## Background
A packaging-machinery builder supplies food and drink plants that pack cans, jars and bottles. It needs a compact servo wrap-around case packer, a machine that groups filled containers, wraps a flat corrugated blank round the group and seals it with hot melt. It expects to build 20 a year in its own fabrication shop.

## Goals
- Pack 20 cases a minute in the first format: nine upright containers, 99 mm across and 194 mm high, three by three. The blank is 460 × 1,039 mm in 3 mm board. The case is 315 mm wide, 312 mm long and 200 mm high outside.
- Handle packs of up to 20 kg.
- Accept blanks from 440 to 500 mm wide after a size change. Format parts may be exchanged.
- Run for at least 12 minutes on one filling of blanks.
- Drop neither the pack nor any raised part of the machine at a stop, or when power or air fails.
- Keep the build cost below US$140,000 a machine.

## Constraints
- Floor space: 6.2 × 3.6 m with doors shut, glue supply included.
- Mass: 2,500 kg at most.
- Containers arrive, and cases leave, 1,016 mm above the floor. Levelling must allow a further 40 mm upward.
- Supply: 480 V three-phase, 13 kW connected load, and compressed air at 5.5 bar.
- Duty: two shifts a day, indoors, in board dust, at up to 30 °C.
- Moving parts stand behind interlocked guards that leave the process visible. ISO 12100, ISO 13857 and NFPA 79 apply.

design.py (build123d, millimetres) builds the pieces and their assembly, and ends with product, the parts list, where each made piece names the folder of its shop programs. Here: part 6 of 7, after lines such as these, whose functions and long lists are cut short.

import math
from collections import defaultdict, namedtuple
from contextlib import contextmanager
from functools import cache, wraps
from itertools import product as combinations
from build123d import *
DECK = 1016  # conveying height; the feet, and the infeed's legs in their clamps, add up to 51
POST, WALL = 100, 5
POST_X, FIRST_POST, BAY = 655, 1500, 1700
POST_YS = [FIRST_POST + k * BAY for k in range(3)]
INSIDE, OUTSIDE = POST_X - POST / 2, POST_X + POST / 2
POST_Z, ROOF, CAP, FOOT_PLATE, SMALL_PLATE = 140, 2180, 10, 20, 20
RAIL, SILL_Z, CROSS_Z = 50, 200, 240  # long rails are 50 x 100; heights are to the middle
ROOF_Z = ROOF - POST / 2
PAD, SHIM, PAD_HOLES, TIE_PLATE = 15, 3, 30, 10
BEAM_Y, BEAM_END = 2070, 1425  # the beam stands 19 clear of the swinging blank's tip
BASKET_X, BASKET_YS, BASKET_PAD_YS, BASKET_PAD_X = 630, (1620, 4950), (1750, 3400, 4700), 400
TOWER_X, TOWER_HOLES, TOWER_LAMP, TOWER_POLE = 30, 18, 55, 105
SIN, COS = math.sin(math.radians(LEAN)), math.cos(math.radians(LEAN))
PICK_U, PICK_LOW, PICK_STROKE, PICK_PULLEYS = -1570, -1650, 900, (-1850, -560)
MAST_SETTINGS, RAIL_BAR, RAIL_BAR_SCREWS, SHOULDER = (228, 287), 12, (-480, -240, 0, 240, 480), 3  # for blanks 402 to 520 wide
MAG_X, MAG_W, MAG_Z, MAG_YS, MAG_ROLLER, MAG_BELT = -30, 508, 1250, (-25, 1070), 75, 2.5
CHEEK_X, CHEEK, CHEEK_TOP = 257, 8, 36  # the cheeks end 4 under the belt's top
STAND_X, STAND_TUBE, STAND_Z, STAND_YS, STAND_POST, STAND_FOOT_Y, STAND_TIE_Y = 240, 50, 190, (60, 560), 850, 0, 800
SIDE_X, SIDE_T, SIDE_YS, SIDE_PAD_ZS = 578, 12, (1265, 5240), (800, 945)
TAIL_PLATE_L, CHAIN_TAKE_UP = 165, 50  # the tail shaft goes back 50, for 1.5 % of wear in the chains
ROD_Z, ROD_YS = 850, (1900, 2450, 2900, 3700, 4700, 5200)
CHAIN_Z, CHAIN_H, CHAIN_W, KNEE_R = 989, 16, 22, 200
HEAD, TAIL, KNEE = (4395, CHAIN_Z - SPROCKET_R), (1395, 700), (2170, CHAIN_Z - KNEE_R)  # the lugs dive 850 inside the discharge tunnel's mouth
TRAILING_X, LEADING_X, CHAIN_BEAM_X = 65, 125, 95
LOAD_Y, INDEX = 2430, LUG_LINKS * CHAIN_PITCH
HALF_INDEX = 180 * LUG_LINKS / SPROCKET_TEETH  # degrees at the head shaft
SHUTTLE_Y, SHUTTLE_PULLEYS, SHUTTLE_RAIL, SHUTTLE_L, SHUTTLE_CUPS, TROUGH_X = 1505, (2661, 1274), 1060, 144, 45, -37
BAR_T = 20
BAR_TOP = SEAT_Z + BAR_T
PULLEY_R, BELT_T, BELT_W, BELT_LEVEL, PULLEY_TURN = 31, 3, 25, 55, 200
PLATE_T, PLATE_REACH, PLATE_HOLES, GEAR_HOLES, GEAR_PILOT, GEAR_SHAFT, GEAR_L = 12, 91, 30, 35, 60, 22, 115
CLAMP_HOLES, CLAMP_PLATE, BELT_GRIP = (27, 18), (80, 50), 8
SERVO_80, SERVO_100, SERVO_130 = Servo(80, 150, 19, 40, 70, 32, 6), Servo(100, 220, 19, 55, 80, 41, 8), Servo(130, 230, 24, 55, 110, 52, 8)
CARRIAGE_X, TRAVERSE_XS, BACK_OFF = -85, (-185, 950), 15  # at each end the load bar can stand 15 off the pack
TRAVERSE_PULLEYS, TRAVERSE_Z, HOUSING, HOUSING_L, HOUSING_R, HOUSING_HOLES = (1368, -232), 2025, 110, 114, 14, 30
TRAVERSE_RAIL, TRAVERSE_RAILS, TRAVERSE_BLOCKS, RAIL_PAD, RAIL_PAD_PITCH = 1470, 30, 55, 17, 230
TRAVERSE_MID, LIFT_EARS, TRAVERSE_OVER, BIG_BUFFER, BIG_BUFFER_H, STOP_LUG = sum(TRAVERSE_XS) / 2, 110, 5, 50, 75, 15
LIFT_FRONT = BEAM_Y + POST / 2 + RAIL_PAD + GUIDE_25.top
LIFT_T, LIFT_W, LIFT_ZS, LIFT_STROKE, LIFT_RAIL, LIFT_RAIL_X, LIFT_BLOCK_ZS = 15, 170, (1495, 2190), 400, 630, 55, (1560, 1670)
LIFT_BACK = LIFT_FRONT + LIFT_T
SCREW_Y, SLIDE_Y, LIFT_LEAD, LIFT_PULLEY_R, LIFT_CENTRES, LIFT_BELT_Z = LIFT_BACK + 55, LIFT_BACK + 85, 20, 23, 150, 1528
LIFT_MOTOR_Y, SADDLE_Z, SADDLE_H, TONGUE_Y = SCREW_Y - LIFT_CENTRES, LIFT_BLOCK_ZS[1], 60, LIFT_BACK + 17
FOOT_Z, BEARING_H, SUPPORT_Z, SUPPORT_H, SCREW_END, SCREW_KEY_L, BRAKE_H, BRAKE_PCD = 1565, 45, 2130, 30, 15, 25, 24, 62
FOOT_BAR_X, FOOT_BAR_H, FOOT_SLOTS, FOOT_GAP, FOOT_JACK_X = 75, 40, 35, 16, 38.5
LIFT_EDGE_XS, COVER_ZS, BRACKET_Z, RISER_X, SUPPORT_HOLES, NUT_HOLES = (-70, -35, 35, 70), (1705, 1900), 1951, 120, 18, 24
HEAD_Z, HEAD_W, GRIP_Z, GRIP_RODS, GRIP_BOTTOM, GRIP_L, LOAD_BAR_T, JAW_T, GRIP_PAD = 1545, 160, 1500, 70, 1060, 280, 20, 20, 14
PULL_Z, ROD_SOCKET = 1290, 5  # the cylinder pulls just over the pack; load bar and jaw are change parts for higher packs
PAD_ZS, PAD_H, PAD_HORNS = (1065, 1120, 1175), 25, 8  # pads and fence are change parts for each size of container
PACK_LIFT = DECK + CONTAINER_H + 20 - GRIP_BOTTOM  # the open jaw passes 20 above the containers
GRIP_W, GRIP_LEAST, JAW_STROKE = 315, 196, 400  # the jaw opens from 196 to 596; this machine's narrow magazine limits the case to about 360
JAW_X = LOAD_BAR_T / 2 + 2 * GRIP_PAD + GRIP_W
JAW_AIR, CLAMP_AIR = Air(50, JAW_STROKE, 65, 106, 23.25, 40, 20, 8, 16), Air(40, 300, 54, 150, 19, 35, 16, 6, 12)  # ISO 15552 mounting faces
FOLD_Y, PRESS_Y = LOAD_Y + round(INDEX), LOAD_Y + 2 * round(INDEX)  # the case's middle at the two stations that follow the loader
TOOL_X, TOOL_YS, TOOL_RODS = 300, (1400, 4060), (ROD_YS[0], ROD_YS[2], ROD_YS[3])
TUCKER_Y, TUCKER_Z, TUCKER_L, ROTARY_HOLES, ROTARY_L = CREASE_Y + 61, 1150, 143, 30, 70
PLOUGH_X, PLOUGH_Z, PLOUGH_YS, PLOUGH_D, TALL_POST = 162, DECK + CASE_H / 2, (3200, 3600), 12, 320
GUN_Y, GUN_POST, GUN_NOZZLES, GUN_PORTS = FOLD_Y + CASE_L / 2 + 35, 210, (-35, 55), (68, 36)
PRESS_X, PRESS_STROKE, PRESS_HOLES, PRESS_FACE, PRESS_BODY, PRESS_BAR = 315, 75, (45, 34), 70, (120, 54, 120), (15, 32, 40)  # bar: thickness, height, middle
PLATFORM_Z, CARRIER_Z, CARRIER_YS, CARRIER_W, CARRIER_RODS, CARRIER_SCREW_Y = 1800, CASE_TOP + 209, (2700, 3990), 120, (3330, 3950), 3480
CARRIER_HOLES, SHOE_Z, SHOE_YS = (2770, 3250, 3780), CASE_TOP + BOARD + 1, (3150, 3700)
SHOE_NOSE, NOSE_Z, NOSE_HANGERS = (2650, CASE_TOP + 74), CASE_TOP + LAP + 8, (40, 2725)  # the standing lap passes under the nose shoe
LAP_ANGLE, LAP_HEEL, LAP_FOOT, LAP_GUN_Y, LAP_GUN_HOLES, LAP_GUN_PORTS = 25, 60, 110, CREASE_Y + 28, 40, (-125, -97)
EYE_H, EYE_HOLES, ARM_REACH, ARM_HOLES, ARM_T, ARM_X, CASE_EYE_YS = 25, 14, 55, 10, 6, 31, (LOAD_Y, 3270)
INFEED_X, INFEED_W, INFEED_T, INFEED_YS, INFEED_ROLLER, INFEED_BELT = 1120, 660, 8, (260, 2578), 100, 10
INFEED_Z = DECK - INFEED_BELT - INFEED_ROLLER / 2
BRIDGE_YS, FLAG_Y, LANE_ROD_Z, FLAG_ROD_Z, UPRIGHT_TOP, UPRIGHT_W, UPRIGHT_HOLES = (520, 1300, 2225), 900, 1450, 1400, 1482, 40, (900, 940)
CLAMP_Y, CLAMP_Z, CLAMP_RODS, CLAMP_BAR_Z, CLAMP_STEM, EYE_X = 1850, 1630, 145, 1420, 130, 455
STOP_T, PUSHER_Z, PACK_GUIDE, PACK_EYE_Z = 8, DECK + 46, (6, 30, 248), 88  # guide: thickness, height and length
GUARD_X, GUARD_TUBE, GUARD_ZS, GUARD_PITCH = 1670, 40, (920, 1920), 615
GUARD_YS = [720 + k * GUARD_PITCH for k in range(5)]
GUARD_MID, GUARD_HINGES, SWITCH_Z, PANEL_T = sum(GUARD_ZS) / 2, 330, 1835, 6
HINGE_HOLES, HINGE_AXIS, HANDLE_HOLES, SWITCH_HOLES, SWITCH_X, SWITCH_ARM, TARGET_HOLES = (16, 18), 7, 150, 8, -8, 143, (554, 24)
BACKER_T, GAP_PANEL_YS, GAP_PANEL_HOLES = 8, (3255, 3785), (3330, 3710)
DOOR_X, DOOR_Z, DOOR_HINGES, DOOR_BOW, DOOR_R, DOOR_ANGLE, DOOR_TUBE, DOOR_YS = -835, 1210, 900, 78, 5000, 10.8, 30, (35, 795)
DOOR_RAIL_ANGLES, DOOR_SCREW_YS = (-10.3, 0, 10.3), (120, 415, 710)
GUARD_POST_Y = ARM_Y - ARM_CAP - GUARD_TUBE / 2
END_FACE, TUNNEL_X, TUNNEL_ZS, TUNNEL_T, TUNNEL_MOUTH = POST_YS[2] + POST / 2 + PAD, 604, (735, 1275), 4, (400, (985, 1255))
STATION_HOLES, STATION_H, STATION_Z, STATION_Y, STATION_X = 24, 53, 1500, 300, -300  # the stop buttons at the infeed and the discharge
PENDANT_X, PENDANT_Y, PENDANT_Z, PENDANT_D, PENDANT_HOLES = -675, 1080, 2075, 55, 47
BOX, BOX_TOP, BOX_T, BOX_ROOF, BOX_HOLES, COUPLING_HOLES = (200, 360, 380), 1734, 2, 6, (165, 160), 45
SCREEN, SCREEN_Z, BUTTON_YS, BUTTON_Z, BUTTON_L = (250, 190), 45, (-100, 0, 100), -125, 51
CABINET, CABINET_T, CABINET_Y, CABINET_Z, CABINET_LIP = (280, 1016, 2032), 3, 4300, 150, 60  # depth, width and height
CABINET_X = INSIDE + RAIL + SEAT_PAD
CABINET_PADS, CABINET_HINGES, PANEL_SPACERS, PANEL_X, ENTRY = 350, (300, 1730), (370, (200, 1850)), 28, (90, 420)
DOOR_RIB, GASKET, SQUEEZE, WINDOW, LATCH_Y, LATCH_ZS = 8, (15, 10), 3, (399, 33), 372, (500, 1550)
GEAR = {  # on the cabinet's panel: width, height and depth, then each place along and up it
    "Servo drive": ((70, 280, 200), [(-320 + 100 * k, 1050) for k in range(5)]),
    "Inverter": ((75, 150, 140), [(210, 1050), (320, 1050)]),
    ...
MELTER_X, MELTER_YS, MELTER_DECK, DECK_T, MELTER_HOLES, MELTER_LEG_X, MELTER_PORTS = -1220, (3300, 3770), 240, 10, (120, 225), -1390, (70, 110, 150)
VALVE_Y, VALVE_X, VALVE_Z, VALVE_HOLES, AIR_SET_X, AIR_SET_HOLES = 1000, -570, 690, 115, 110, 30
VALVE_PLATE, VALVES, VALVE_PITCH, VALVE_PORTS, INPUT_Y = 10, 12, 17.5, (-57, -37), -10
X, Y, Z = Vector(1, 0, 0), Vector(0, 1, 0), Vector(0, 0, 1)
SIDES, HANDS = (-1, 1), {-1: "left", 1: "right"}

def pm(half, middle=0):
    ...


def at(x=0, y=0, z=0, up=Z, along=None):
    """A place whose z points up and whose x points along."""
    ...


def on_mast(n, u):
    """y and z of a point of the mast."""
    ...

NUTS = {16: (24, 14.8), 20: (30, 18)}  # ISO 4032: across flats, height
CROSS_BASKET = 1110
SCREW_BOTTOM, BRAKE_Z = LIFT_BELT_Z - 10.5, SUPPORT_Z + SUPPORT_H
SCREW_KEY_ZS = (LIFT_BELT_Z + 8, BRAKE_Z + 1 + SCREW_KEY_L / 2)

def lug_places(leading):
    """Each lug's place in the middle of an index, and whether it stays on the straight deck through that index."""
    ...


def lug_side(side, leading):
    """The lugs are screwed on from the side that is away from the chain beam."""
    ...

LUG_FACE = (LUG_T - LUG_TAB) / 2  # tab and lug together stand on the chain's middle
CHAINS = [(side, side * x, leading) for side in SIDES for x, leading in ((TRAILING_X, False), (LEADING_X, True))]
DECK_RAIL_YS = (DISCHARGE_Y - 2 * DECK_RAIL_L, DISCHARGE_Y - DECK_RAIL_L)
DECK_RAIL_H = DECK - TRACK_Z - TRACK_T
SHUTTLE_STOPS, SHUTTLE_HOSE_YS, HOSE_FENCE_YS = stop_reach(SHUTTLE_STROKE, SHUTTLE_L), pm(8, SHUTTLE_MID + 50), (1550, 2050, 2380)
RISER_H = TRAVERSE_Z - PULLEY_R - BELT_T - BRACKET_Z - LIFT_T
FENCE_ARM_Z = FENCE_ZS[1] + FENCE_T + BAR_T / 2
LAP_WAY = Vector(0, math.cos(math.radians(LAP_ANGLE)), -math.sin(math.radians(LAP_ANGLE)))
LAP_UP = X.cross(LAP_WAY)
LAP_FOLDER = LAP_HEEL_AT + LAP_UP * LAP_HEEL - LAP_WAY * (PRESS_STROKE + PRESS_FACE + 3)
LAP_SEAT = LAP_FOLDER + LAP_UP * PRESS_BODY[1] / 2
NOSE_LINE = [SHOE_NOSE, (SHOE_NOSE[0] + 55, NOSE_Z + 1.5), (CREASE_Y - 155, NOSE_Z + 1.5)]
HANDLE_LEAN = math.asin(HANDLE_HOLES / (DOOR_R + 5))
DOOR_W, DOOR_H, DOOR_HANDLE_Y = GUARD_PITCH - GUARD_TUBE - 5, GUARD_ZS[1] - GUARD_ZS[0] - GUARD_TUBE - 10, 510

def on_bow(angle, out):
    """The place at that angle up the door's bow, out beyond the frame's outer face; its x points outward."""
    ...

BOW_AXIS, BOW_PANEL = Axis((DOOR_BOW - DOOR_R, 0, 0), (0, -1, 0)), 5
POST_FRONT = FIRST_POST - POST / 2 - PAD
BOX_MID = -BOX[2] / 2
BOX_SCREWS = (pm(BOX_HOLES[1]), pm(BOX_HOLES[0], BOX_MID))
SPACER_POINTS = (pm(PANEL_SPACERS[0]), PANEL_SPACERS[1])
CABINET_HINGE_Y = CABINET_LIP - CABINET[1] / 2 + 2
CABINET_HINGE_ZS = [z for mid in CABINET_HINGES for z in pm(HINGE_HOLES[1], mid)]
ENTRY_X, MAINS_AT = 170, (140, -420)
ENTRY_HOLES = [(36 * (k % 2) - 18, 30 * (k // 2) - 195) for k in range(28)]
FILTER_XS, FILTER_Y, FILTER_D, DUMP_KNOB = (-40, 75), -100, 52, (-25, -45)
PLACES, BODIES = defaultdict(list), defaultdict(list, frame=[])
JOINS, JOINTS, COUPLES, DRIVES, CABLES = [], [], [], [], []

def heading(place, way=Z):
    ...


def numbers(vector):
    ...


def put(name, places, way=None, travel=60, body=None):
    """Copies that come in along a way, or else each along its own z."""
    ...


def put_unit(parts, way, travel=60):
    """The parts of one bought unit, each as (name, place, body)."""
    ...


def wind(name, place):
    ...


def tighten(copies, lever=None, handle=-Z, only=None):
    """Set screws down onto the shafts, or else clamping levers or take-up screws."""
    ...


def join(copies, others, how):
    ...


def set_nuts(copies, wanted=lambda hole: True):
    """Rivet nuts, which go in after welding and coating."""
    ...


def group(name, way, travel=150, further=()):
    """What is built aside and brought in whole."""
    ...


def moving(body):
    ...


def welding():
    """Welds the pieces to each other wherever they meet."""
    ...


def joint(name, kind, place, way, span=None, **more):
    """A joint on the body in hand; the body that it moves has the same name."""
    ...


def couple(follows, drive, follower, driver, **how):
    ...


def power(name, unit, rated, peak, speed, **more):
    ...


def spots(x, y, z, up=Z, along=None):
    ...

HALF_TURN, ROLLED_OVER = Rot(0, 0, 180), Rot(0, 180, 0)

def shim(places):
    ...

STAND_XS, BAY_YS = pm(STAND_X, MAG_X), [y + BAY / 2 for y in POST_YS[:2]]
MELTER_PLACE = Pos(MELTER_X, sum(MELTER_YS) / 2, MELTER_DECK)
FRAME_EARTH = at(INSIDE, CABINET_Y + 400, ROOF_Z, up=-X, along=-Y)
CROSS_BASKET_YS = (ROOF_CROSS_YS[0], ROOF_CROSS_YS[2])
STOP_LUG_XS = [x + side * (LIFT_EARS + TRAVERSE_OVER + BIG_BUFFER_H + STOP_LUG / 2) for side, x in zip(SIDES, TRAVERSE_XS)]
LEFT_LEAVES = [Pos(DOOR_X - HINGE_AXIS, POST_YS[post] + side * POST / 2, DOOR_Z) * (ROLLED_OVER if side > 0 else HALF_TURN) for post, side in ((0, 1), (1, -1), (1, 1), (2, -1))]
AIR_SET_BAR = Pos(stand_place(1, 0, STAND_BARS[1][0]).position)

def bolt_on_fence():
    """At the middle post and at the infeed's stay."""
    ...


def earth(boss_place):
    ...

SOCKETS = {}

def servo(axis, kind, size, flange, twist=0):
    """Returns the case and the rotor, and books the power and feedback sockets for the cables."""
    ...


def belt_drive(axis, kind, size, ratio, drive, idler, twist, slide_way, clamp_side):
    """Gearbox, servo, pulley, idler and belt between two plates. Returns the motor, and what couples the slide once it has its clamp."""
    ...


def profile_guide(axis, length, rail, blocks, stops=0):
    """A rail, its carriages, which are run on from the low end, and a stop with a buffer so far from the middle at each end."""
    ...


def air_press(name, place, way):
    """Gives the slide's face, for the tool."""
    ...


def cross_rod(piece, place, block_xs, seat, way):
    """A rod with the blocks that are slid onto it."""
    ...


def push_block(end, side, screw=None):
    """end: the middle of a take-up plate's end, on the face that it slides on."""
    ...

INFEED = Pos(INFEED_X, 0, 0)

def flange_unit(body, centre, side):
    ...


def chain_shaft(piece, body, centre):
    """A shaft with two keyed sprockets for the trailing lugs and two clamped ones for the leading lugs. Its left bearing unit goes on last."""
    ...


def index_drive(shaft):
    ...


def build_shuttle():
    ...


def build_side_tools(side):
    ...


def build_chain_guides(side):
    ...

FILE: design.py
def build_conveyor():
    with group("lug conveyor", Y, 3700):
        put("Side plate", Pos(-SIDE_X - SIDE_T, 0, 0))
        for y in ROD_YS:
            blocks = [*pm(CHAIN_BEAM_X), *(pm(TOOL_X) if y in TOOL_RODS else ()), *((0,) if y in ROD_YS[:2] else ())]
            cross_rod("Cross rod", Pos(0, y, ROD_Z), blocks, Z, X)
        with chain_shaft("Head shaft", "index", HEAD) as (head, driver):
            motor = index_drive(head)
        with chain_shaft("Tail shaft", "tail", TAIL) as (_, follower):
            joint("tail", "hinge", Pos(0, *TAIL), -X)
        put("Tail plate", Pos(-SIDE_X - 2 * SIDE_T, *TAIL), -X)
        with group("right side", X, 110):
            put("Side plate", Pos(SIDE_X, 0, 0))
            units = flange_unit("index", HEAD, 1) + flange_unit("tail", TAIL, 1)
            put("Tail plate", Pos(SIDE_X + SIDE_T, *TAIL), X)
        tighten(units)
        build_shuttle()
        for side in SIDES:
            build_side_tools(side)
            build_chain_guides(side)
        chains = [wind(f"{HANDS[side].capitalize()} {'leading' if leading else 'trailing'} chain", Pos(x, 0, 0)) for side, x, leading in CHAINS]
        links, = put("Deck links", Pos(0, 0, 0), body="lugs")
        for side, x, leading in CHAINS:
            seat = Pos(x + lug_side(side, leading) * LUG_FACE, 0, 0)
            for place, on_deck in lug_places(leading):
                put("Lug", seat * place * Rot(0, 0, 180 * leading), body="lugs" if on_deck else None)
        put("Entry rail", spots(pm(CHAIN_BEAM_X), 0, DECK - DECK_RAIL_H / 2))
        put("Deck rail", spots(pm(CHAIN_BEAM_X), DECK_RAIL_YS, DECK - DECK_RAIL_H / 2))
    for side in SIDES:
        push_block(Pos(side * (SIDE_X + SIDE_T), TAIL[0] + TAIL_PLATE_L, TAIL[1]), side, "Take-up screw")
        for end in SIDES:
            shim(spots(side * (SIDE_X + SIDE_T), [y + end * PAD_HOLES for y in POST_YS], SIDE_PAD_ZS, up=X * side, along=Y * end))
    joint("index", "hinge", Pos(0, *HEAD), -X, pm(HALF_INDEX), after={"lift": PACK_LIFT})
    joint("lugs", "slide", Pos(0, LOAD_Y, CHAIN_Z), Y, pm(INDEX / 2))
    couple("tail", "index", follower, driver, belt=chains[0].name)
    couple("lugs", "index", links, driver, ratio=INDEX / 2 / HALF_INDEX, belt=chains[0].name)
    power("index", motor, 130, 390, 980)


def build_top_tools():
    put("Guide bush", spots(0, CARRIER_RODS, PLATFORM_Z + PLATE_T))
    screw = Pos(0, CARRIER_SCREW_Y, 0)
    with group("top carrier", -Z, 660):
        put("Carrier base", Pos(0, 0, CARRIER_Z + BAR_T / 2))
        put("Carrier rod", spots(0, CARRIER_RODS, CARRIER_Z + BAR_T))
        put("Height screw", screw * Pos(0, 0, CARRIER_Z + 650), travel=25)
        put("Large nut", screw * Pos(0, 0, CARRIER_Z + BAR_T), travel=640)
        put("Large nut", screw * Pos(0, 0, PLATFORM_Z - NUTS[20][1]), travel=360)
        put("Lap post", [at(*LAP_SEAT + X * x, up=LAP_UP, along=LAP_WAY) for x in pm(PRESS_HOLES[0])], -Z)
        with air_press("lap folder", at(*LAP_FOLDER, up=LAP_WAY), -LAP_UP) as face:
            put("Lap blade", face)
        with air_press("top press", at(0, PRESS_Y, CARRIER_Z - PRESS_BODY[2] / 2, up=-Z), -Z) as face:
            put("Top plate", face)
        put("Lap gun", Pos(0, LAP_GUN_Y, CARRIER_Z), -Z)
        with group("nose", -Z), welding():
            put("Nose shoe", Pos(0, 0, 0))
            slope = Vector(0, *NOSE_LINE[1]) - Vector(0, *SHOE_NOSE)
            put("Wrap bar", at(0, *SHOE_NOSE, up=X.cross(slope.normalized())) * Pos(0, 12, 11.5))
            put("Nose hanger", spots(pm(NOSE_HANGERS[0]), NOSE_HANGERS[1], 0))
        with group("wrap-over shoe", -Z), welding():
            put("Wrap shoe", Pos(0, 0, 0))
            put("Shoe hanger", spots(0, SHOE_YS, 0))
        for side, x in zip(SIDES, (-CARRIER_W / 2 - 8, CARRIER_W / 2)):
            put("Carrier cheek", Pos(x, 0, CARRIER_Z), X * side)
    put("Handwheel", screw * Pos(0, 0, PLATFORM_Z + PLATE_T), travel=330)


# ---------------------------------------------------------------- assembly: loader
CARRIAGE = Pos(CARRIAGE_X, 0, 0)
GRIPPER, LIFT_LINE = CARRIAGE * Pos(0, LOAD_Y, 0), CARRIAGE * Pos(0, SCREW_Y, 0)


def build_gripper():
    face = LOAD_BAR_T / 2
    with group("gripper", -Z, 30):
        bar = put("Load bar", GRIPPER)
        join(put("Grip pad", [GRIPPER * Pos(face, 0, z) for z in PAD_ZS], X), bar, "glue")
        seat = GRIPPER * at(-face, 0, PULL_Z, up=X, along=-Z)
        unit = put_unit([("Jaw cylinder", seat), ("Jaw piston", seat, "jaw")], -X, 370)
        put("Fence arm", GRIPPER * Pos(0, 0, FENCE_ARM_Z), X)
        put("Pack fence", GRIPPER, -Z)
        with group("jaw plate", X), moving("jaw"):
            jaw = put("Jaw", GRIPPER * Pos(JAW_X, 0, 0))
            join(put("Grip pad", [GRIPPER * Pos(JAW_X, 0, z) * HALF_TURN for z in PAD_ZS], -X), jaw, "glue")
            put("Linear bush", [GRIPPER * at(JAW_X, y, GRIP_Z, up=-X) for y in pm(GRIP_RODS)])
        put("Jaw rod", [GRIPPER * Pos(face - ROD_SOCKET, y, GRIP_Z) for y in pm(GRIP_RODS)], X, 400)
    joint("jaw", "slide", seat, X, (GRIP_LEAST - GRIP_W, GRIP_LEAST + JAW_STROKE - GRIP_W))
    power("jaw", unit, 905, 905, 400)


def screw_key(screw, z):
    join(put("Screw key", LIFT_LINE * at(z=z, up=X, along=Z), travel=8, body="lift screw"), [screw], "press")


def build_lift():
    """Returns the ball screw."""
    back = put("Lift plate", CARRIAGE)
    put("Traverse carriage", CARRIAGE, -Y)
    put("Bearing block", CARRIAGE, Y)
    put("Foot bar", [CARRIAGE * Pos(x, 0, FOOT_Z - FOOT_BAR_H / 2) for x in pm(FOOT_BAR_X)], -Y)
    put("Lift foot", CARRIAGE)
    tighten(back)
    middle = SUPPORT_Z - LIFT_RAIL / 2
    for x in pm(LIFT_RAIL_X):
        profile_guide("lift", LIFT_RAIL, CARRIAGE * at(x, LIFT_BACK, middle, up=Y, along=Z), [z - middle for z in LIFT_BLOCK_ZS])
    with group("saddle", Y, 100), moving("lift"):
        put("Lift saddle", CARRIAGE)
        put("Buffer", [CARRIAGE * at(0, TONGUE_Y, SADDLE_Z + end * SADDLE_H / 2, up=Z * end) for end in SIDES], travel=12)
    screw, nut = put_unit([("Ball screw", LIFT_LINE, "lift screw"), ("Ball nut", LIFT_LINE * Pos(0, 0, SADDLE_Z + SADDLE_H / 2), "lift")], Z, 190)
    put("Fixed bearing", LIFT_LINE * Pos(0, 0, FOOT_Z), -Z, 70)
    support = put("Screw support", CARRIAGE, travel=70)
    join(put("Floating bearing", LIFT_LINE * Pos(0, 0, BRAKE_Z - 10), travel=40), support, "press")
    motor = servo("lift", "Loader", SERVO_100, CARRIAGE * at(0, LIFT_MOTOR_Y, FOOT_Z + LIFT_T, up=-Z, along=-Y), 180)
    screw_key(screw, SCREW_KEY_ZS[0])
    driver, = put("Motor pulley", CARRIAGE * at(0, LIFT_MOTOR_Y, LIFT_BELT_Z, up=-Z, along=-Y), body="lift rotor")
    follower, = put("Screw pulley", LIFT_LINE * at(z=LIFT_BELT_Z, up=-Z), body="lift screw")
    put("End washer", LIFT_LINE * at(z=SCREW_BOTTOM, up=-Z), body="lift screw")
    tighten([driver, follower])
    joint("lift screw", "hinge", LIFT_LINE * Pos(0, 0, FOOT_Z), -Z)
    joint("lift", "slide", LIFT_LINE * Pos(0, 0, SADDLE_Z), Z, (0, LIFT_STROKE))
    belt = wind("Lift belt", CARRIAGE * at(0, LIFT_MOTOR_Y, LIFT_BELT_Z, along=Y))
    couple("lift screw", "lift", screw, nut, ratio=360 / LIFT_LEAD, unit=True)
    couple("lift rotor", "lift screw", driver, follower, belt=belt.name)
    power("lift", motor, 1350, 4000, 1000, brake=True)
    with moving("lift"):
        put("Lift spacer", [CARRIAGE * Pos(x, 0, LIFT_BLOCK_ZS[0]) for x in pm(LIFT_RAIL_X)], Y)
        put("Lift slide", CARRIAGE, Y)
        put("Head plate", CARRIAGE, -Z)
        for side, x in zip(SIDES, (-HEAD_W / 2 - 8, HEAD_W / 2)):
            put("Head gusset", CARRIAGE * Pos(x, 0, 0), X * side)
    return screw


def build_loader():
    ends = [Pos(x, BEAM_Y, TRAVERSE_Z) for x in TRAVERSE_PULLEYS]
    housings = put("Drive housing", ends[0], -Z) + put("Idler housing", ends[1], -Z)
    put("Traverse profile", Pos(0, BEAM_Y, ROOF - POST), -Z, 120)
    drive, idler = (end * at(y=HOUSING / 2, up=-Y) for end in ends)
    riser = CARRIAGE * Pos(RISER_X, BEAM_Y, BRACKET_Z + LIFT_T)
    put("Belt nut plate", riser * Pos(0, 0, RISER_H + BELT_T + BELT_GRIP), -Z, body="traverse")
    clamp = put("Belt grip", riser * Pos(0, 0, RISER_H + BELT_T), -Z, body="traverse")
    motor, clamped = belt_drive("traverse", "Loader", SERVO_100, 5, drive, idler, 0, X, -Z)
    clamped(*clamp)
    for housing, way in zip(housings, (X, -X)):
        put("Housing lid", housing.place * at(way.X * HOUSING_L / 2, up=way))
        join(put("Housing plug", housing.place * at(y=-HOUSING / 2, up=-Y), travel=35), [housing], "snap")
    with group("traverse guide", Y, 100):
        put("Rail pad", Pos(TRAVERSE_MID, BEAM_Y + (POST + RAIL_PAD + SHOULDER) / 2, ROOF_Z))
        for z in pm(TRAVERSE_RAILS, ROOF_Z):
            profile_guide("traverse", TRAVERSE_RAIL, at(TRAVERSE_MID, BEAM_Y + POST / 2 + RAIL_PAD, z, up=Y), pm(TRAVERSE_BLOCKS, CARRIAGE_X - TRAVERSE_MID))
    put("Traverse buffer", [at(x - side * STOP_LUG / 2, LIFT_FRONT + LIFT_T / 2, ROOF_Z, up=X * -side) for side, x in zip(SIDES, STOP_LUG_XS)], travel=17)
    with moving("traverse"):
        put("Belt riser", riser * Pos(0, 0, RISER_H / 2), -Y, 80)
        with group("lift unit", Y, 120, (X * 400, Y * 130)):
            screw = build_lift()
        screw_key(screw, SCREW_KEY_ZS[1])
        brake = LIFT_LINE * Pos(0, 0, BRAKE_Z)
        put_unit([("Screw brake", brake), ("Brake hub", brake, "lift screw")], Z, 35)
        put("Lift cover", CARRIAGE, -Y, 160)
        with moving("lift"):
            build_gripper()
    joint("traverse", "slide", CARRIAGE * Pos(0, LIFT_FRONT, ROOF_Z), X, [x - CARRIAGE_X for x in TRAVERSE_XS])
    power("traverse", motor, 710, 2100, 2000, brake=True)


# ---------------------------------------------------------------- assembly: guards, controls, air and glue
CABINET_PLACE, BOX_PLACE = Pos(CABINET_X, CABINET_Y, CABINET_Z), Pos(PENDANT_X, PENDANT_Y, BOX_TOP)
TOWER_PLACE = Pos(-POST_X - TOWER_X, FIRST_POST, ROOF)
MANIFOLD = Pos(VALVE_X, VALVE_Y - VALVE_PLATE, VALVE_Z)
AIR_SET = AIR_SET_BAR * Pos(AIR_SET_X, -STAND_TUBE / 2, 0)


def hang(door, place, heights, opens):
    for z in heights:
        seat = place * Pos(0, 0, z)
        leaves = put_unit([("Hinge frame leaf", seat), ("Hinge door leaf", seat, door)], heading(place, X))
    joint(door, "hinge", place, -heading(place), (0, opens), holds_by=[leaf.name for leaf in leaves])


def bowed_door(door, place, opens):
    out = heading(place, X)
    with group(f"{door} leaf", out), moving(door if opens else "frame"):
        with welding():
            put("Door bow", place * Pos(0, DOOR_YS[0] + DOOR_TUBE / 2, 0))
            rails = put("Door rail", [place * on_bow(angle, -DOOR_TUBE / 2) for angle in DOOR_RAIL_ANGLES], out)
            put("Handle bow", place * Pos(0, DOOR_YS[1] - DOOR_TUBE / 2, 0), heading(place, Y))
            put("Hinge tab", [place * Pos(0, 0, z) for z in pm(DOOR_HINGES)], out)
        set_nuts(rails)
        put("Bowed panel", place, out)
        put("Bowed door handle", place * Pos(DOOR_BOW - DOOR_R + (DOOR_R + BOW_PANEL) * math.cos(HANDLE_LEAN), DOOR_YS[1] - DOOR_TUBE / 2, 0), out)
    if opens:
        hang(door, place, pm(DOOR_HINGES), opens)
    else:
        put("Guard strap", [place * Pos(0, 0, z) for z in pm(DOOR_HINGES)], out, 30)


def panel_with_stop(name, place, station):
    with group(f"{name.lower()} set", heading(station), 60):
        put(name, place)
        put_unit([("Station box", station), ("Station button", station * Pos(0, 0, STATION_H))], heading(station))


def close_discharge():
    with group("discharge tunnel", Y, 450):
        walls = put("End guard", Pos(0, 0, 0))
        for way, z in ((-Z, TUNNEL_ZS[0] - TUNNEL_T), (Z, TUNNEL_ZS[1])):
            join(put("Tunnel lid", Pos(0, 0, z), way), walls, "glue")
    put("Low end panel", Pos(0, 0, 0), Y)
    panel_with_stop("High end panel", Pos(0, 0, 0), at(STATION_X, END_FACE + PANEL_T, STATION_Z, up=Y, along=-X))


def build_guards():
    face = GUARD_X + GUARD_TUBE / 2
    bolt_on_fence()
    close_discharge()
    put("Door switch", spots(GUARD_X + SWITCH_X, [y - GUARD_TUBE / 2 - 22 for y in GUARD_YS[1:4]], SWITCH_Z), -Y)
    put("Door switch", [Pos(20 - INSIDE - RAIL - SWITCH_ARM, mid + y, ROOF_Z) * HALF_TURN for mid in BAY_YS for y in (-GUARD_TUBE / 2, GUARD_TUBE / 2 + 22)], -X)
    panel_with_stop("Side panel", Pos(face, GUARD_YS[3], GUARD_MID), at(face + PANEL_T, GUARD_YS[3] + STATION_Y, STATION_Z, up=X))
    put("Rear panel", Pos(0, GUARD_YS[-1] + GUARD_TUBE / 2 + PANEL_T, 0), Y)
    put("Gap panel", Pos(INSIDE + RAIL + PAD, 0, 0), X, 30)
    put("Pendant panel", Pos(-OUTSIDE - PAD - PANEL_T, 0, 0), -X, 110)
    put("Front panel", Pos(-POST_X, GUARD_POST_Y - GUARD_TUBE / 2, 0), -Y)
    for k, y in enumerate(GUARD_YS[:3], 1):
        door, place = f"right door {k}", Pos(face + HINGE_AXIS, y + GUARD_TUBE / 2 + 2, GUARD_MID)
        with group(f"{door} leaf", X), moving(door):
            put("Guard door", place)
            put("Door handle", place * Pos(-HINGE_AXIS, DOOR_HANDLE_Y, 0), X)
            put("Switch target", place * Pos(-HINGE_AXIS - PANEL_T - 5, TARGET_HOLES[0], SWITCH_Z - GUARD_MID), -X)
        hang(door, place, pm(GUARD_HINGES), 130)
        put("Hinge backer", [place * Pos(-HINGE_AXIS - PANEL_T - BACKER_T, HINGE_HOLES[0], z) for z in pm(GUARD_HINGES)], -X, 40, door)
    put("Bow filler", LEFT_LEAVES, -X)
    # The melter leaves the third leaf no room to swing: that one is screwed on, and the doors on both sides give the way in
    for (door, opens), place in zip((("left door 1", 130), ("left door 2", 98), ("fixed guard", 0), ("left door 3", 130)), LEFT_LEAVES):
        bowed_door(door, place, opens)


CABINET_DOOR = CABINET_PLACE * Pos(CABINET[0] + HINGE_AXIS, CABINET_HINGE_Y, 0)
SHELL_EARTH = CABINET_PLACE * at(CABINET_T, 170, 95, up=X, along=Y)
DOOR_EARTH = CABINET_DOOR * at(-HINGE_AXIS - CABINET_T, 110, 500, up=-X, along=-Z)


def build_cabinet_door():
    inside = -HINGE_AXIS - CABINET_T
    door = put("Cabinet door", CABINET_DOOR)
    join(put("Clinch nut M6", [CABINET_DOOR * place for place in spots(inside, HINGE_HOLES[0], CABINET_HINGE_ZS, up=-X)], travel=10), door, "press")
    join(put("Door stiffener", CABINET_PLACE, -X) + put("Earth boss", DOOR_EARTH), door, "weld")
    earth(DOOR_EARTH)
    put("Door handle", CABINET_DOOR * Pos(-HINGE_AXIS, LATCH_Y - CABINET_HINGE_Y, CABINET[2] / 2), X)
    (y, z), = GEAR["Disconnect"][1]
    put("Disconnect handle", CABINET_DOOR * Pos(-HINGE_AXIS, y - CABINET_HINGE_Y, z), X)
    for name, z in zip(("lower latch", "upper latch"), LATCH_ZS):  # drawn open, as the door is hung; a quarter turn locks them
        place = CABINET_DOOR * at(-HINGE_AXIS, LATCH_Y - CABINET_HINGE_Y, z, up=X, along=-Z)
        housing, = put("Latch housing", place, travel=20)
        put("Fixing nut", place * Pos(0, 0, -CABINET_T), -X, 20)
        cam, = put("Latch cam", place, -X, 25, name)
        joint(name, "hinge", place, X, (0, 90), holds_by=[housing.name, cam.name])


def build_cabinet():
    with group("cabinet", X):
        shell = put("Cabinet shell", CABINET_PLACE)
        lips = spots(CABINET[0] - CABINET_T, CABINET_HINGE_Y - HINGE_HOLES[0], CABINET_HINGE_ZS, up=-X)
        join(put("Clinch nut M6", [CABINET_PLACE * place for place in lips], travel=10), shell, "press")
        frame = put("Seal frame", CABINET_PLACE, travel=CABINET[2])
        join(frame + put("Earth boss", SHELL_EARTH), shell, "weld")
        ends = put("Cabinet floor", CABINET_PLACE, -Z) + put("Cabinet roof", CABINET_PLACE * Pos(0, 0, CABINET[2] - CABINET_T))
        join(ends, shell, "weld")
        join(ends, frame, "weld")
        set_nuts(ends)
        earth(SHELL_EARTH)
        put("Cable entry", CABINET_PLACE * Pos(ENTRY_X, 0, CABINET[2]))
        put("Mains hub", CABINET_PLACE * Pos(*MAINS_AT, CABINET[2]))
        put("Panel spacer", [CABINET_PLACE * place for place in spots(CABINET_T, *SPACER_POINTS, up=X)], travel=280)
        with group("control panel", X, 270):
            set_nuts(put("Cabinet panel", CABINET_PLACE * Pos(PANEL_X, 0, 0)))
            for name, (_, places) in GEAR.items():
                put(name, [CABINET_PLACE * Pos(PANEL_X + 3, y, z) for y, z in places], X)
        join(put("Door gasket", CABINET_PLACE, X), frame, "glue")
    with group("cabinet door leaf", X), moving("cabinet door"):
        build_cabinet_door()
    hang("cabinet door", CABINET_DOOR, CABINET_HINGES, 132)


def build_pendant():
    tighten_later = put("Wall joint", Pos(PENDANT_X, POST_FRONT, PENDANT_Z), -Y)
    put("Pendant arm", Pos(PENDANT_X, 0, PENDANT_Z), -Y)
    tighten_later += put("Pendant elbow", Pos(PENDANT_X, PENDANT_Y, PENDANT_Z), -Y)
    put("Pendant drop", Pos(PENDANT_X, PENDANT_Y, 0), -Z)
    with group("operator box", -Z, 45):
        shell = put("Box shell", BOX_PLACE)
        join(put("Clinch nut M5", [BOX_PLACE * place for place in spots(BOX_T - BOX[0] / 2, *BOX_SCREWS, up=X)], travel=10), shell, "press")
        join(put("Box top", BOX_PLACE * Pos(0, 0, -BOX_ROOF)) + put("Box floor", BOX_PLACE * Pos(0, 0, -BOX[2]), -Z), shell, "weld")
        tighten_later += put("Box coupling", BOX_PLACE)
        face = BOX_PLACE * Pos(-BOX[0] / 2, 0, 0)
        with group("operator face", -X):
            put("Box face", face)
            put("Touch screen", face, -X)
            buttons = [face * at(0, y, BOX_MID + BUTTON_Z, up=-X) for y in BUTTON_YS]
            put("Emergency stop", buttons[0] * Pos(0, 0, 3), travel=55)
            put("Push button", [button * Pos(0, 0, 3) for button in buttons[1:]], travel=55)
            put("Fixing nut", buttons, X, 55)
    tighten(tighten_later)


def build_services():
    put("Long basket", spots(pm(BASKET_X), BASKET_YS[0], ROOF + PAD))
    put("Cable tray", Pos(0, 0, ROOF))
    put("Cross basket", spots(CROSS_BASKET / 2, CROSS_BASKET_YS, ROOF + PAD, along=Y))
    lamps = [(name, TOWER_PLACE * Pos(0, 0, TOWER_POLE + k * TOWER_LAMP)) for k, name in enumerate(("Green lamp", "Amber lamp", "Red lamp", "Sounder"))]
    put_unit([("Tower base", TOWER_PLACE), *lamps], Z)
    bowls = [("Filter bowl", MANIFOLD * Pos(x, FILTER_Y, -10)) for x in FILTER_XS]
    put_unit([("Valve manifold", MANIFOLD), ("Dump knob", MANIFOLD * Pos(*DUMP_KNOB, 45)), *bowls], -Y)
    put("Air set", AIR_SET, -Y)
    put_unit([(name, MELTER_PLACE * Pos(0, 0, DECK_T)) for name in ("Melter base", "Melter")], Z)


# ---------------------------------------------------------------- cables and hoses
# Lines to a slide hang free from a point beside the middle of its stroke; their slack loops and ties are left off
ORANGE, GREEN, GREY, BLUE, EARTH = "#d9772f plastic", "#3f9a4a plastic", "#c9cacc plastic", "#2f5fb0 plastic", "#a9c23a plastic"
GEAR_X, OVER_RIM, DROP_IN_X = CABINET_X + PANEL_X + 3, ROOF + PAD + 80, 545
Trunk = namedtuple("Trunk", "points x z")
lanes = defaultdict(int)


def cable(d, finish, *stations):
    """A run from station to station with rounded corners. A station is a point on the frame, or a body's name and a point on it."""
    bodies, points = zip(*((s[0], Vector(*s[1])) if isinstance(tuple(s)[0], str) else ("frame", Vector(*s)) for s in stations))
    runs = [b - a for a, b in zip(points, points[1:])]
    through = [(bodies[0], points[0], runs[0])]
    for k, (body, corner, before, after) in enumerate(zip(bodies[1:], points[1:], runs, runs[1:])):
        back = min(4 * d * max(0.5, math.tan(math.radians(before.get_angle(after)) / 2)), (0.48 if k else 0.9) * before.length, (0.48 if k < len(runs) - 2 else 0.9) * after.length)
        through += [(body, corner - before.normalized() * back, before), (body, corner + after.normalized() * back, after)]
    through.append((bodies[-1], points[-1], runs[-1]))
    CABLES.append({"d": d, "finish": finish, "through": [[body, [round(v, 1) for v in point], numbers(way.normalized())] for body, point, way in through]})


def lane(basket):
    """The next free place in a basket: how far off its middle, and how high."""
    lanes[basket] += 1
    layer, place = divmod(lanes[basket] - 1, 6)
    return 13 * (place - 2.5), ROOF + PAD + 17 + 12 * layer


def terminal(name, k=0, along=0, up=1, out=45):
    """A point on top of a unit in the cabinet, or under it."""
    (_, h, _), places = GEAR[name]
    return Vector(GEAR_X + out, CABINET_Y + places[k][0] + along, CABINET_Z + places[k][1] + up * h / 2)


def right_trunk(start, toward=-1):
    """Up through the cable entry and into the right basket, toward the front or the rear."""
    x, y = ENTRY_HOLES[lanes["entry"]]
    x, y = CABINET_X + ENTRY_X + x, CABINET_Y + y
    lanes["entry"] += 1
    off, z = lane(("right", toward))
    clear = [start + Z * 70, Vector(GEAR_X + 222, start.Y, start.Z + 70), Vector(GEAR_X + 222, start.Y, 1700)] if start.X < x - 40 else [Vector(start.X, start.Y, 1700)]
    return Trunk([start, *clear, (x, y, 2050), (x, y, OVER_RIM + 25), (BASKET_X + off, y + 60 * toward, OVER_RIM + 25), (BASKET_X + off, y + 220 * toward, z)], BASKET_X + off, z)


def left_trunk(start, toward=-1):
    """On through a cross basket into the left one, toward the front."""
    right, middle = right_trunk(start, toward), CROSS_BASKET_YS[toward > 0]
    (across, low), (off, z) = lane(("cross", toward)), lane(("left", toward))
    x, y = off - BASKET_X, middle + across
    return Trunk([*right.points, (right.x, middle - 170 * toward, right.z), (right.x, middle - 70 * toward, OVER_RIM), (500, y, OVER_RIM), (360, y, low),
                  (-360, y, low), (-500, y, OVER_RIM), (x, middle - 90, OVER_RIM), (x, middle - 220, z)], x, z)


def climb_out(trunk, y, x, toward=-1):
    """Along the trunk, over the basket's rim, and to a place beside it."""
    return [*trunk.points, (trunk.x, y - 170 * toward, trunk.z), (trunk.x, y - 60 * toward, OVER_RIM), (x, y, OVER_RIM)]


def run_out(trunk, x):
    """Out of the basket's front end, to where it drops behind the first post."""
    return [*trunk.points, (trunk.x, BASKET_YS[0] - 30, trunk.z), (x, BASKET_YS[0] - 38, trunk.z - 50)]


def plugged(socket, reach=70):
    return [socket.position + heading(socket) * reach, socket.position]

def wire_servos():
    for k, (d, colour) in enumerate(((11, ORANGE), (8, GREEN))):
        drives = {axis: terminal("Servo drive", n, out=130 + 40 * k) for n, axis in enumerate(("pick", "shuttle", "traverse", "lift", "index"))}
        pick, shuttle, traverse, lift, index = (plugged(SOCKETS[axis][k]) for axis in drives)
        x, gap = DROP_IN_X - 16 * k, 16 * k
        cable(d, colour, *run_out(right_trunk(drives["pick"]), x), (x, 1590, 400 - gap), (pick[0].X, 1200, 360 - gap), (pick[0].X, pick[0].Y - 25, 360 - gap), pick[1])
        cable(d, colour, *climb_out(right_trunk(drives["shuttle"]), 3100, x), (x, 3100, 480), (shuttle[0].X, shuttle[0].Y, 480), *shuttle)
        cable(d, colour, *climb_out(right_trunk(drives["traverse"]), BEAM_Y + gap, 740), (860, BEAM_Y + gap, ROOF + 9), (1250 - 2 * gap, BEAM_Y + gap, ROOF + 9),
              (1330 - 2 * gap, BEAM_Y + gap, ROOF + 52), (traverse[0].X, BEAM_Y + 180, ROOF + 52), traverse[0] + Z * 30, traverse[1])
        side = lift[0].X
        carried = [("traverse", point) for point in ((side, SCREW_Y + 120, 2120 + gap), (side, SCREW_Y - 10, 1990 + gap), (side, SCREW_Y - 30, lift[0].Z), *lift)]
        cable(d, colour, *climb_out(right_trunk(drives["lift"]), 2900, x), (x - 100, 2850, 2120 + gap), *carried)
        cable(d, colour, *climb_out(right_trunk(drives["index"], 1), 4660, x, 1), (x, 4660, index[0].Z), *index)
    brake = plugged(LIFT_LINE * at(44, 0, BRAKE_Z + BRAKE_H / 2, up=X), 90)
    cable(6, GREY, *climb_out(right_trunk(strip(3.5)), 2930, DROP_IN_X), (DROP_IN_X - 100, 2850, 2160), *(("traverse", point) for point in (brake[0] + Y * 120, *brake)))


def strip(n):
    return terminal("Terminal strip", along=55 * n - 275, out=20)


def wire_earths():
    """From the mains' earth core to the earth bar, and from there to the shell, the door and the frame."""
    frame, shell, door = (plugged(place * at(24, 0, 15, up=X), 60) for place in (FRAME_EARTH, SHELL_EARTH, DOOR_EARTH))
    core = (CABINET_PLACE * Pos(MAINS_AT[0], MAINS_AT[1] - 14, CABINET[2] - 12)).position
    bar = strip(-0.5)
    cable(6, EARTH, core, (core.X, core.Y, bar.Z + 90), bar + Z * 90, bar)
    under = terminal("Terminal strip", along=330, up=-1, out=20)
    cable(6, EARTH, under, (under.X, under.Y, shell[0].Z), *shell)
    under = terminal("Terminal strip", along=-200, up=-1, out=20)
    cable(6, EARTH, under, under - Z * 120, (door[0].X - 60, door[0].Y, under.Z - 120), *(("cabinet door", point) for point in door))
    *rise, (x, y, _) = right_trunk(strip(10), 1).points[:-2]
    cable(6, EARTH, *rise, (x, y, OVER_RIM + 50), (DROP_IN_X, y, OVER_RIM + 50), (DROP_IN_X, y, ROOF_Z), *frame)


def gun_ports(k):
    """Of the lap gun, the left gun and the right one; k is 0 for the hose and 1 for the plug."""
    return [PLACES["Lap gun"][0] * at(162, 0, LAP_GUN_PORTS[k], up=X), *(gun * at(-43, 0, GUN_PORTS[k], up=X) for gun in PLACES["Glue gun"])]


def wire_guns():
    top, left, right = (plugged(port, 60) for port in gun_ports(1))
    drops = ((3400, [(300, 3400, 1950), (top[0].X, top[0].Y, 1500), *top]),
             (3460, [(DROP_IN_X, 3600, 2030), (-400, 3600, 2030), (-400, GUN_Y - 70, 1800), (-400, GUN_Y - 70, left[0].Z), *left]),
             (3450, [(DROP_IN_X, GUN_Y - 70, right[0].Z), *right]))
    for k, (y, way) in enumerate(drops):
        cable(6, GREY, *climb_out(right_trunk(strip(k + 0.5)), y, DROP_IN_X), (DROP_IN_X, y, 2120), *way)


def wire_controls():
    # conveyor motors
    top = Vector(INFEED_X + INFEED_W / 2 + 160, INFEED_YS[1] - 130, INFEED_Z + 35)
    cable(10, GREY, *climb_out(right_trunk(terminal("Inverter", 0, out=110)), 3130, 730), (730, 3130, 1900), (top.X, 3130, 1900), (top.X, 3130, 1100), (top.X, top.Y, 1100), top)
    box = Vector(MAG_X - CHEEK_X - CHEEK - 168, MAG_YS[1] - 130 * COS, MAG_Z - 130 * SIN)
    cable(10, GREY, *run_out(left_trunk(terminal("Inverter", 1, out=110)), -DROP_IN_X), (-DROP_IN_X, 1590, box.Z), (-DROP_IN_X, box.Y, box.Z), box)
    # pendant: screen and stop button
    mouth, drop = POST_FRONT + 9, PENDANT_X + 4
    screen = (BOX_PLACE * Pos(42 - BOX[0] / 2, 0, BOX_MID + SCREEN_Z)).position
    stop, *buttons = ((place * Pos(0, 0, -BUTTON_L)).position for place in PLACES["Emergency stop"] + PLACES["Push button"])
    for k, button in enumerate(buttons):  # start and reset, on the screen's own inputs
        socket = screen + Vector(0, 30 + 40 * k, -70)
        cable(5, GREY, button, button + X * 35, (button.X + 35, socket.Y, socket.Z), socket)
    for k, end in enumerate((screen, stop)):
        z = PENDANT_Z + 4 - 8 * k
        cable(7, GREY, *run_out(left_trunk(strip(k)), -740 - 10 * k), (-770, 1400, 2200), (-790, mouth, z), (drop, mouth, z), (drop, PENDANT_Y + 8 * k - 4, z),
              (drop, PENDANT_Y + 8 * k - 4, BOX_TOP - 60), (drop, end.Y, end.Z + 50), (drop, end.Y, end.Z), end)
    tower = left_trunk(strip(2))
    pole = (TOWER_PLACE * Pos(0, 11, 35)).position
    cable(7, GREY, *tower.points, (tower.x, BASKET_YS[0] - 5, tower.z), pole + Y * 60, pole)
    valves = (MANIFOLD * Pos(4.5 * VALVE_PITCH, -45, 45)).position
    cable(10, GREEN, *run_out(left_trunk(strip(3)), 16 - DROP_IN_X), (16 - DROP_IN_X, 1590, 1080), (valves.X, 1200, 900), valves + Z * 150, valves)
    eye = (INFEED * Pos(EYE_X, FLAG_Y - 23, UPRIGHT_TOP - 21)).position
    cable(6, GREY, *run_out(right_trunk(strip(4)), 690), (660, 1410, 2230), (660, 1425, 1600), (760, eye.Y - 50, UPRIGHT_TOP + 37), (eye.X, eye.Y - 70, UPRIGHT_TOP + 37), eye - Y * 70, eye)
    # door switches, each in series with the next
    tails = [Vector(GUARD_X + SWITCH_X - 103, y - GUARD_TUBE / 2 - 11, SWITCH_Z) for y in GUARD_YS[3:0:-1]]
    over = GUARD_ZS[1] + 45

    def to_tail(tail, up):
        return [(GUARD_X, tail.Y + 90 * up, over), (tail.X - 45, tail.Y + 6 * up, over), tail + Vector(-45, 4 * up, 0), tail + Y * 4 * up]
    cable(6, GREY, *climb_out(right_trunk(strip(5)), 3100, 730), (730, 3100, over), (GUARD_X, 3100, over), *to_tail(tails[0], 1))
    for a, b in zip(tails, tails[1:]):
        cable(6, GREY, *to_tail(a, -1)[::-1], *to_tail(b, 1))
    for k, (mid, toward) in enumerate(zip(BAY_YS, SIDES)):
        x, top = -INSIDE - RAIL - 60, ROOF_Z + 17
        cable(6, GREY, *climb_out(left_trunk(strip(6 + k), toward), mid + 31, x), (x, mid + 31, top))
        cable(6, GREY, (x - 25, mid + 31, top), (x - 25, mid + 31, top + 50), (x - 25, mid - 31, top + 50), (x - 25, mid - 31, top))
    end, side = ((box * Pos(0, 48, 22)).position for box in PLACES["Station box"])
    cable(6, GREY, *climb_out(right_trunk(strip(4.5)), 3085, 730), (730, 3085, over), (side.X, 3085, over), (side.X, side.Y, over), side)
    rear = right_trunk(strip(5.5), 1)
    cable(6, GREY, *rear.points, (rear.x, end.Y, rear.z), (rear.x - 120, end.Y, ROOF + 8), (end.X, end.Y, ROOF + 8), end)
    base = (MELTER_PLACE * Pos(110, 200, 34)).position
    cable(12, "black rubber", *climb_out(left_trunk(strip(8), 1), 3900, -735), (-735, 3900, 180), (base.X, 3900, 180), (base.X, 3900, base.Z), base)
    # inside the cabinet
    hub = (CABINET_PLACE * Pos(*MAINS_AT, CABINET[2] + 200)).position  # the works' mains cable goes on from here
    cable(20, "black rubber", hub, hub - Z * 370, terminal("Disconnect") + Z * 150, terminal("Disconnect"))
    for source, load in ((("Disconnect", 0, 35), ("Breaker bank", 0, -100)), (("Breaker bank", 0, 100), ("Contactor", 0, -15)), (("Contactor", 0, 15), ("Contactor", 1, -15)),
                         (("Power supply", 0, -25), ("Safety relay", 0, 10)), (("Safety relay", 0, -10), ("Controller", 0, 150)),
                         (("Power supply", 0, 0), ("Controller", 0, 100))):
        a, b = terminal(*source), terminal(*load)
        high = max(a.Z, b.Z) + 50
        cable(8, "black plastic", a, (a.X, a.Y, high), (b.X, b.Y, high), b)
    a, b = terminal("Contactor", 1, up=-1), terminal("Branch breakers", along=150)
    cable(8, "black plastic", a, a - Z * 30, b + Z * 30, b)
    for n, load in enumerate(terminal(name, k, out=20) for name in ("Servo drive", "Inverter") for k in range(len(GEAR[name][1]))):
        a = terminal("Branch breakers", along=50 * (n - 3), up=-1, out=20 + 6 * n)
        cable(6, "black plastic", *((a, a - Z * 28, (load.X, load.Y, a.Z - 32), load) if n else (a, load)))
    for a, b in ((terminal("Controller", along=-150, up=-1), strip(-1)), (terminal("Safety relay", up=-1), strip(9))):
        cable(8, "black plastic", a, a - Z * 60, (b.X, b.Y, a.Z - 130), b)
    bus = [terminal("Controller", along=-150), *(terminal(name, k, up=-1) for name in ("Servo drive", "Inverter") for k in range(len(GEAR[name][1])))]
    cable(6, GREEN, bus[0], bus[1])  # fieldbus and safe torque off, from drive to drive
    for a, b in zip(bus[1:], bus[2:]):
        low = min(a.Z, b.Z) - 45
        cable(6, GREEN, a + Y * 15, (a.X, a.Y + 15, low), (b.X, b.Y - 15, low), b - Y * 15)
    for k in (0, 1):  # each channel of the safety relay drops one contactor
        a, b = terminal("Safety relay", along=20 * k - 10, out=80), terminal("Contactor", k, -15, -1, 75)
        cable(6, GREY, a, a + Z * 60, (a.X, CABINET_Y + 130 + 8 * k, a.Z + 150), (a.X, CABINET_Y + 130 + 8 * k, b.Z - 150), b - Z * 70, b)
    a, b = terminal("Breaker bank", along=60, up=-1, out=30), strip(8.5)  # the heater rail
    cable(8, "black plastic", a, a - Z * 70, (a.X, CABINET_Y + 160, a.Z - 130), (a.X, CABINET_Y + 160, b.Z + 120), b + Z * 60, b)
    cable(8, "black plastic", terminal("Power supply", along=40, up=-1, out=20), strip(10.25))
    a, b = terminal("Breaker bank", along=120, up=-1), terminal("Power supply", along=20)
    cable(8, "black plastic", a, a - Z * 40, (a.X, CABINET_Y + 145, a.Z - 120), (a.X, CABINET_Y + 145, b.Z + 100), b + Z * 100, b)


def port(place, x, y, z, up, reach=45):
    return plugged(place * at(x, y, z, up=up), reach)


def on(body, points):
    return [(body, point) for point in points]


def from_manifold(d, finish, k, start, slot, way, last):
    """From station k, at start along y and z, into the bundle, where the line keeps its slot."""
    start, (row, place) = (MANIFOLD * Pos(VALVE_PITCH * (k - (VALVES - 1) / 2), *start)).position, divmod(slot % 25, 5)
    off = Vector(place - 2, (place + row) % 5 - 2, row - 2) * 8 + Vector(1, 1, 1) * 4 * (finish != BLUE)
    cable(d, finish, start, (start.X, start.Y, 590 + off.Z), (-400 + off.X, start.Y, 590 + off.Z), *(Vector(*point) + off for point in [(-400, 1130, 560), *way]), *last)


def tube(k, side, way, *last, d=8):
    from_manifold(d, BLUE, k, (VALVE_PORTS[side], -44), 2 * k + side, way, last)


def lead(k, side, way, *last):
    from_manifold(4, GREY, k, (INPUT_Y + 4 * side - 2, -51), 2 * k + side, way, last)


LOW_WAY = [(-500, 1300, 500), (-500, 1700, 500)]
RISER = [*LOW_WAY, (-490, 1700, 1240), (-460, 1700, 1735), (-345, 1700, 2110), (-345, 1700, OVER_RIM + 25)]
ALONG_ROOF = [*RISER, (-600, 1900, OVER_RIM + 15), (-600, 2900, OVER_RIM + 15)]
DOWN_RIGHT = [*ALONG_ROOF, (100, 3000, ROOF + 30), (267, 2900, 1860), (500, 2900, 1705), (470, 2900, 1420)]
TO_PUSHER, UP_TO_PICK = [*DOWN_RIGHT, (700, 2850, PUSHER_Z), (1290, 2800, PUSHER_Z)], [(-480, 1310, 620), (-480, 1310, 1150), (-450, 1210, 1150)]


def pipe_actuators():
    """Each port has its tube, and each end switch its lead."""
    swing, *tuckers = PLACES["Rotary actuator"]
    lap, top, left, right, pusher = PLACES["Press cylinder"]
    presses = ((5, left, [*LOW_WAY, (-500, 3300, 500), (-450, 4000, 500), (-450, 4000, PLOUGH_Z)]), (6, right, [*DOWN_RIGHT, (480, 4000, PLOUGH_Z + 60)]),
               (7, lap, [*DOWN_RIGHT[:-2], (200, LAP_FOLDER.Y, 1600), (180, LAP_FOLDER.Y, LAP_FOLDER.Z + 40)]),
               (8, top, [*DOWN_RIGHT[:-2], (260, PRESS_Y, 1600), (200, PRESS_Y, CARRIER_Z - 40)]), (9, pusher, TO_PUSHER))
    for k, sign in enumerate(SIDES):
        for line, rotary_end, press_end, barrel in ((tube, (47, 14 * sign, ROTARY_L / 2), (70, 0, 40 * sign), 1), (lead, (43, 0, ROTARY_L / 2 + 22 * sign), (64, 18, 30 * sign), -1)):
            end = port(swing, *rotary_end, X, 36)
            line(0, k, UP_TO_PICK, *on("pick", [(-430, end[0].Y, end[0].Z), *end]))
            for valve, place, way in zip((3, 4), tuckers, ([*LOW_WAY, (-500, TUCKER_Y, 500)], DOWN_RIGHT)):
                line(valve, k, way, *port(place, *rotary_end, X, 70))
            for valve, place, way in presses:
                line(valve, k, way, *port(place, *press_end, X))
            clamp, jaw = (port(PLACES[name][0], 0, barrel * (air.cap / 2 + (11 if barrel > 0 else 4)), (-inset, inset - air.dead - air.stroke)[k], Y * barrel, 50)
                          for name, air in (("Clamp cylinder", CLAMP_AIR), ("Jaw cylinder", JAW_AIR)) for inset in [15 if barrel > 0 else 50])
            y, x = BEAM_Y - (12 + 9 * k if barrel > 0 else 29 + 5 * k), clamp[0].X + 10 - 20 * k
            tray = [(720, y, OVER_RIM + 20), (830, y, ROOF + 8), (x - 130, y, ROOF + 8), (x - 50, y, ROOF + 45), (x, clamp[0].Y, ROOF + 45)]
            line(10, k, [*RISER, (500, 1950, OVER_RIM + 25)], *tray, *clamp)
            drop = [(CARRIAGE_X - 150, LOAD_Y + 210, 1850), (CARRIAGE_X - 150, jaw[0].Y, PULL_Z + 150), (CARRIAGE_X - 150, jaw[0].Y + 30 * barrel, PULL_Z + 10 * k)]
            line(11, k, [*ALONG_ROOF, (250, 2900, 2150)], *on("lift", [*drop, *jaw]))


def pipe_cups():
    for k, sign in enumerate(SIDES):
        for cup in (k, k + 2):
            fitting = port(PLACES["Vacuum fitting"][cup], 0, 0, 14, Z, 60)
            across = on_mast(200, PICK_U - 70 - 9 * cup)
            tube(1, k, UP_TO_PICK, *on("pick", [(-430, *across), (fitting[0].X, *across)]), *on("cup swing", fitting))
        # each of the shuttle's hoses comes up through the beam at mid stroke, and rolls in the trough beside the rail
        end, hole, x, low, high = PLACES["Small fitting"][k].position + Y * 14 * sign, SHUTTLE_HOSE_YS[1 - k], TROUGH_X - 3 * sign, BAR_TOP + 4, BAR_TOP + 33
        loop = [(TROUGH_X, hole, low + 14), (x, hole - 80, low), (x, SHUTTLE_Y - 80, low), (x, SHUTTLE_Y - 80, high)] if sign > 0 else [(TROUGH_X, hole, high)]
        flank = [(x, SHUTTLE_Y - 25 * sign, high), (-27, SHUTTLE_Y + 20 * sign, high), (-27, SHUTTLE_Y + 70 * sign, end.Z), (-27, end.Y + 16 * sign, end.Z), end + Y * 16 * sign, end]
        tube(2, k, LOW_WAY, (TROUGH_X, hole, 500), *loop, *on("shuttle", flank), d=4)


def wire_eyes():
    stack, blank, case, *pack = (port(place, 0, 28, EYE_H / 2, Y, 40) for place in PLACES["Case eye"])
    lead(-1, 0, [(-520, 1310, 620), (-520, 1310, 1200), (-450, 1210, stack[0].Z)], *stack)
    for k, end in enumerate((blank, case)):
        lead(1, k, [*LOW_WAY, (-420, end[0].Y + 80, 500), (-420, end[0].Y + 80, BAR_TOP + 60)] if k else [*LOW_WAY, (-420, 2560, 500), (-420, 2560, BAR_TOP + 60)], *end)
    for (station, k), end in zip(((2, 0), (2, 1), (12, 0)), pack):
        lead(station, k, TO_PUSHER[:-1], (end[0].X, 2800, end[0].Z), *end)


def run_hoses():
    pipe_actuators()
    pipe_cups()
    outlet, inlet = (AIR_SET * Pos(-40, -65, -75)).position, (MANIFOLD * Pos(VALVE_HOLES + 12, -10, 20)).position
    cable(12, BLUE, outlet, outlet - X * 190, (-150, 790, 420), (-375, 790, 420), (-385, inlet.Y, 420), inlet + X * 58, inlet)
    for k, gun in enumerate(gun_ports(0)):  # heated hoses
        start, (above, end) = (MELTER_PLACE * Pos(110, MELTER_PORTS[k], DECK_T + 475)).position, plugged(gun, 130)
        under_door = [start, start + Z * 110, (-975, start.Y, start.Z + 110), (-975, start.Y, 200), (-735, start.Y, 200)]
        way = [(-735, start.Y, above.Z)] if k == 1 else [(-735, start.Y, 1900 + 15 * k), (330 + 30 * k, start.Y, 1900 + 15 * k), (330 + 30 * k, end.Y, above.Z + 160)]
        cable(20, "black rubber", *under_door, *way, above, end)


def run_cables():
    wire_servos()
    wire_controls()
    wire_guns()
    wire_eyes()
    wire_earths()
    run_hoses()
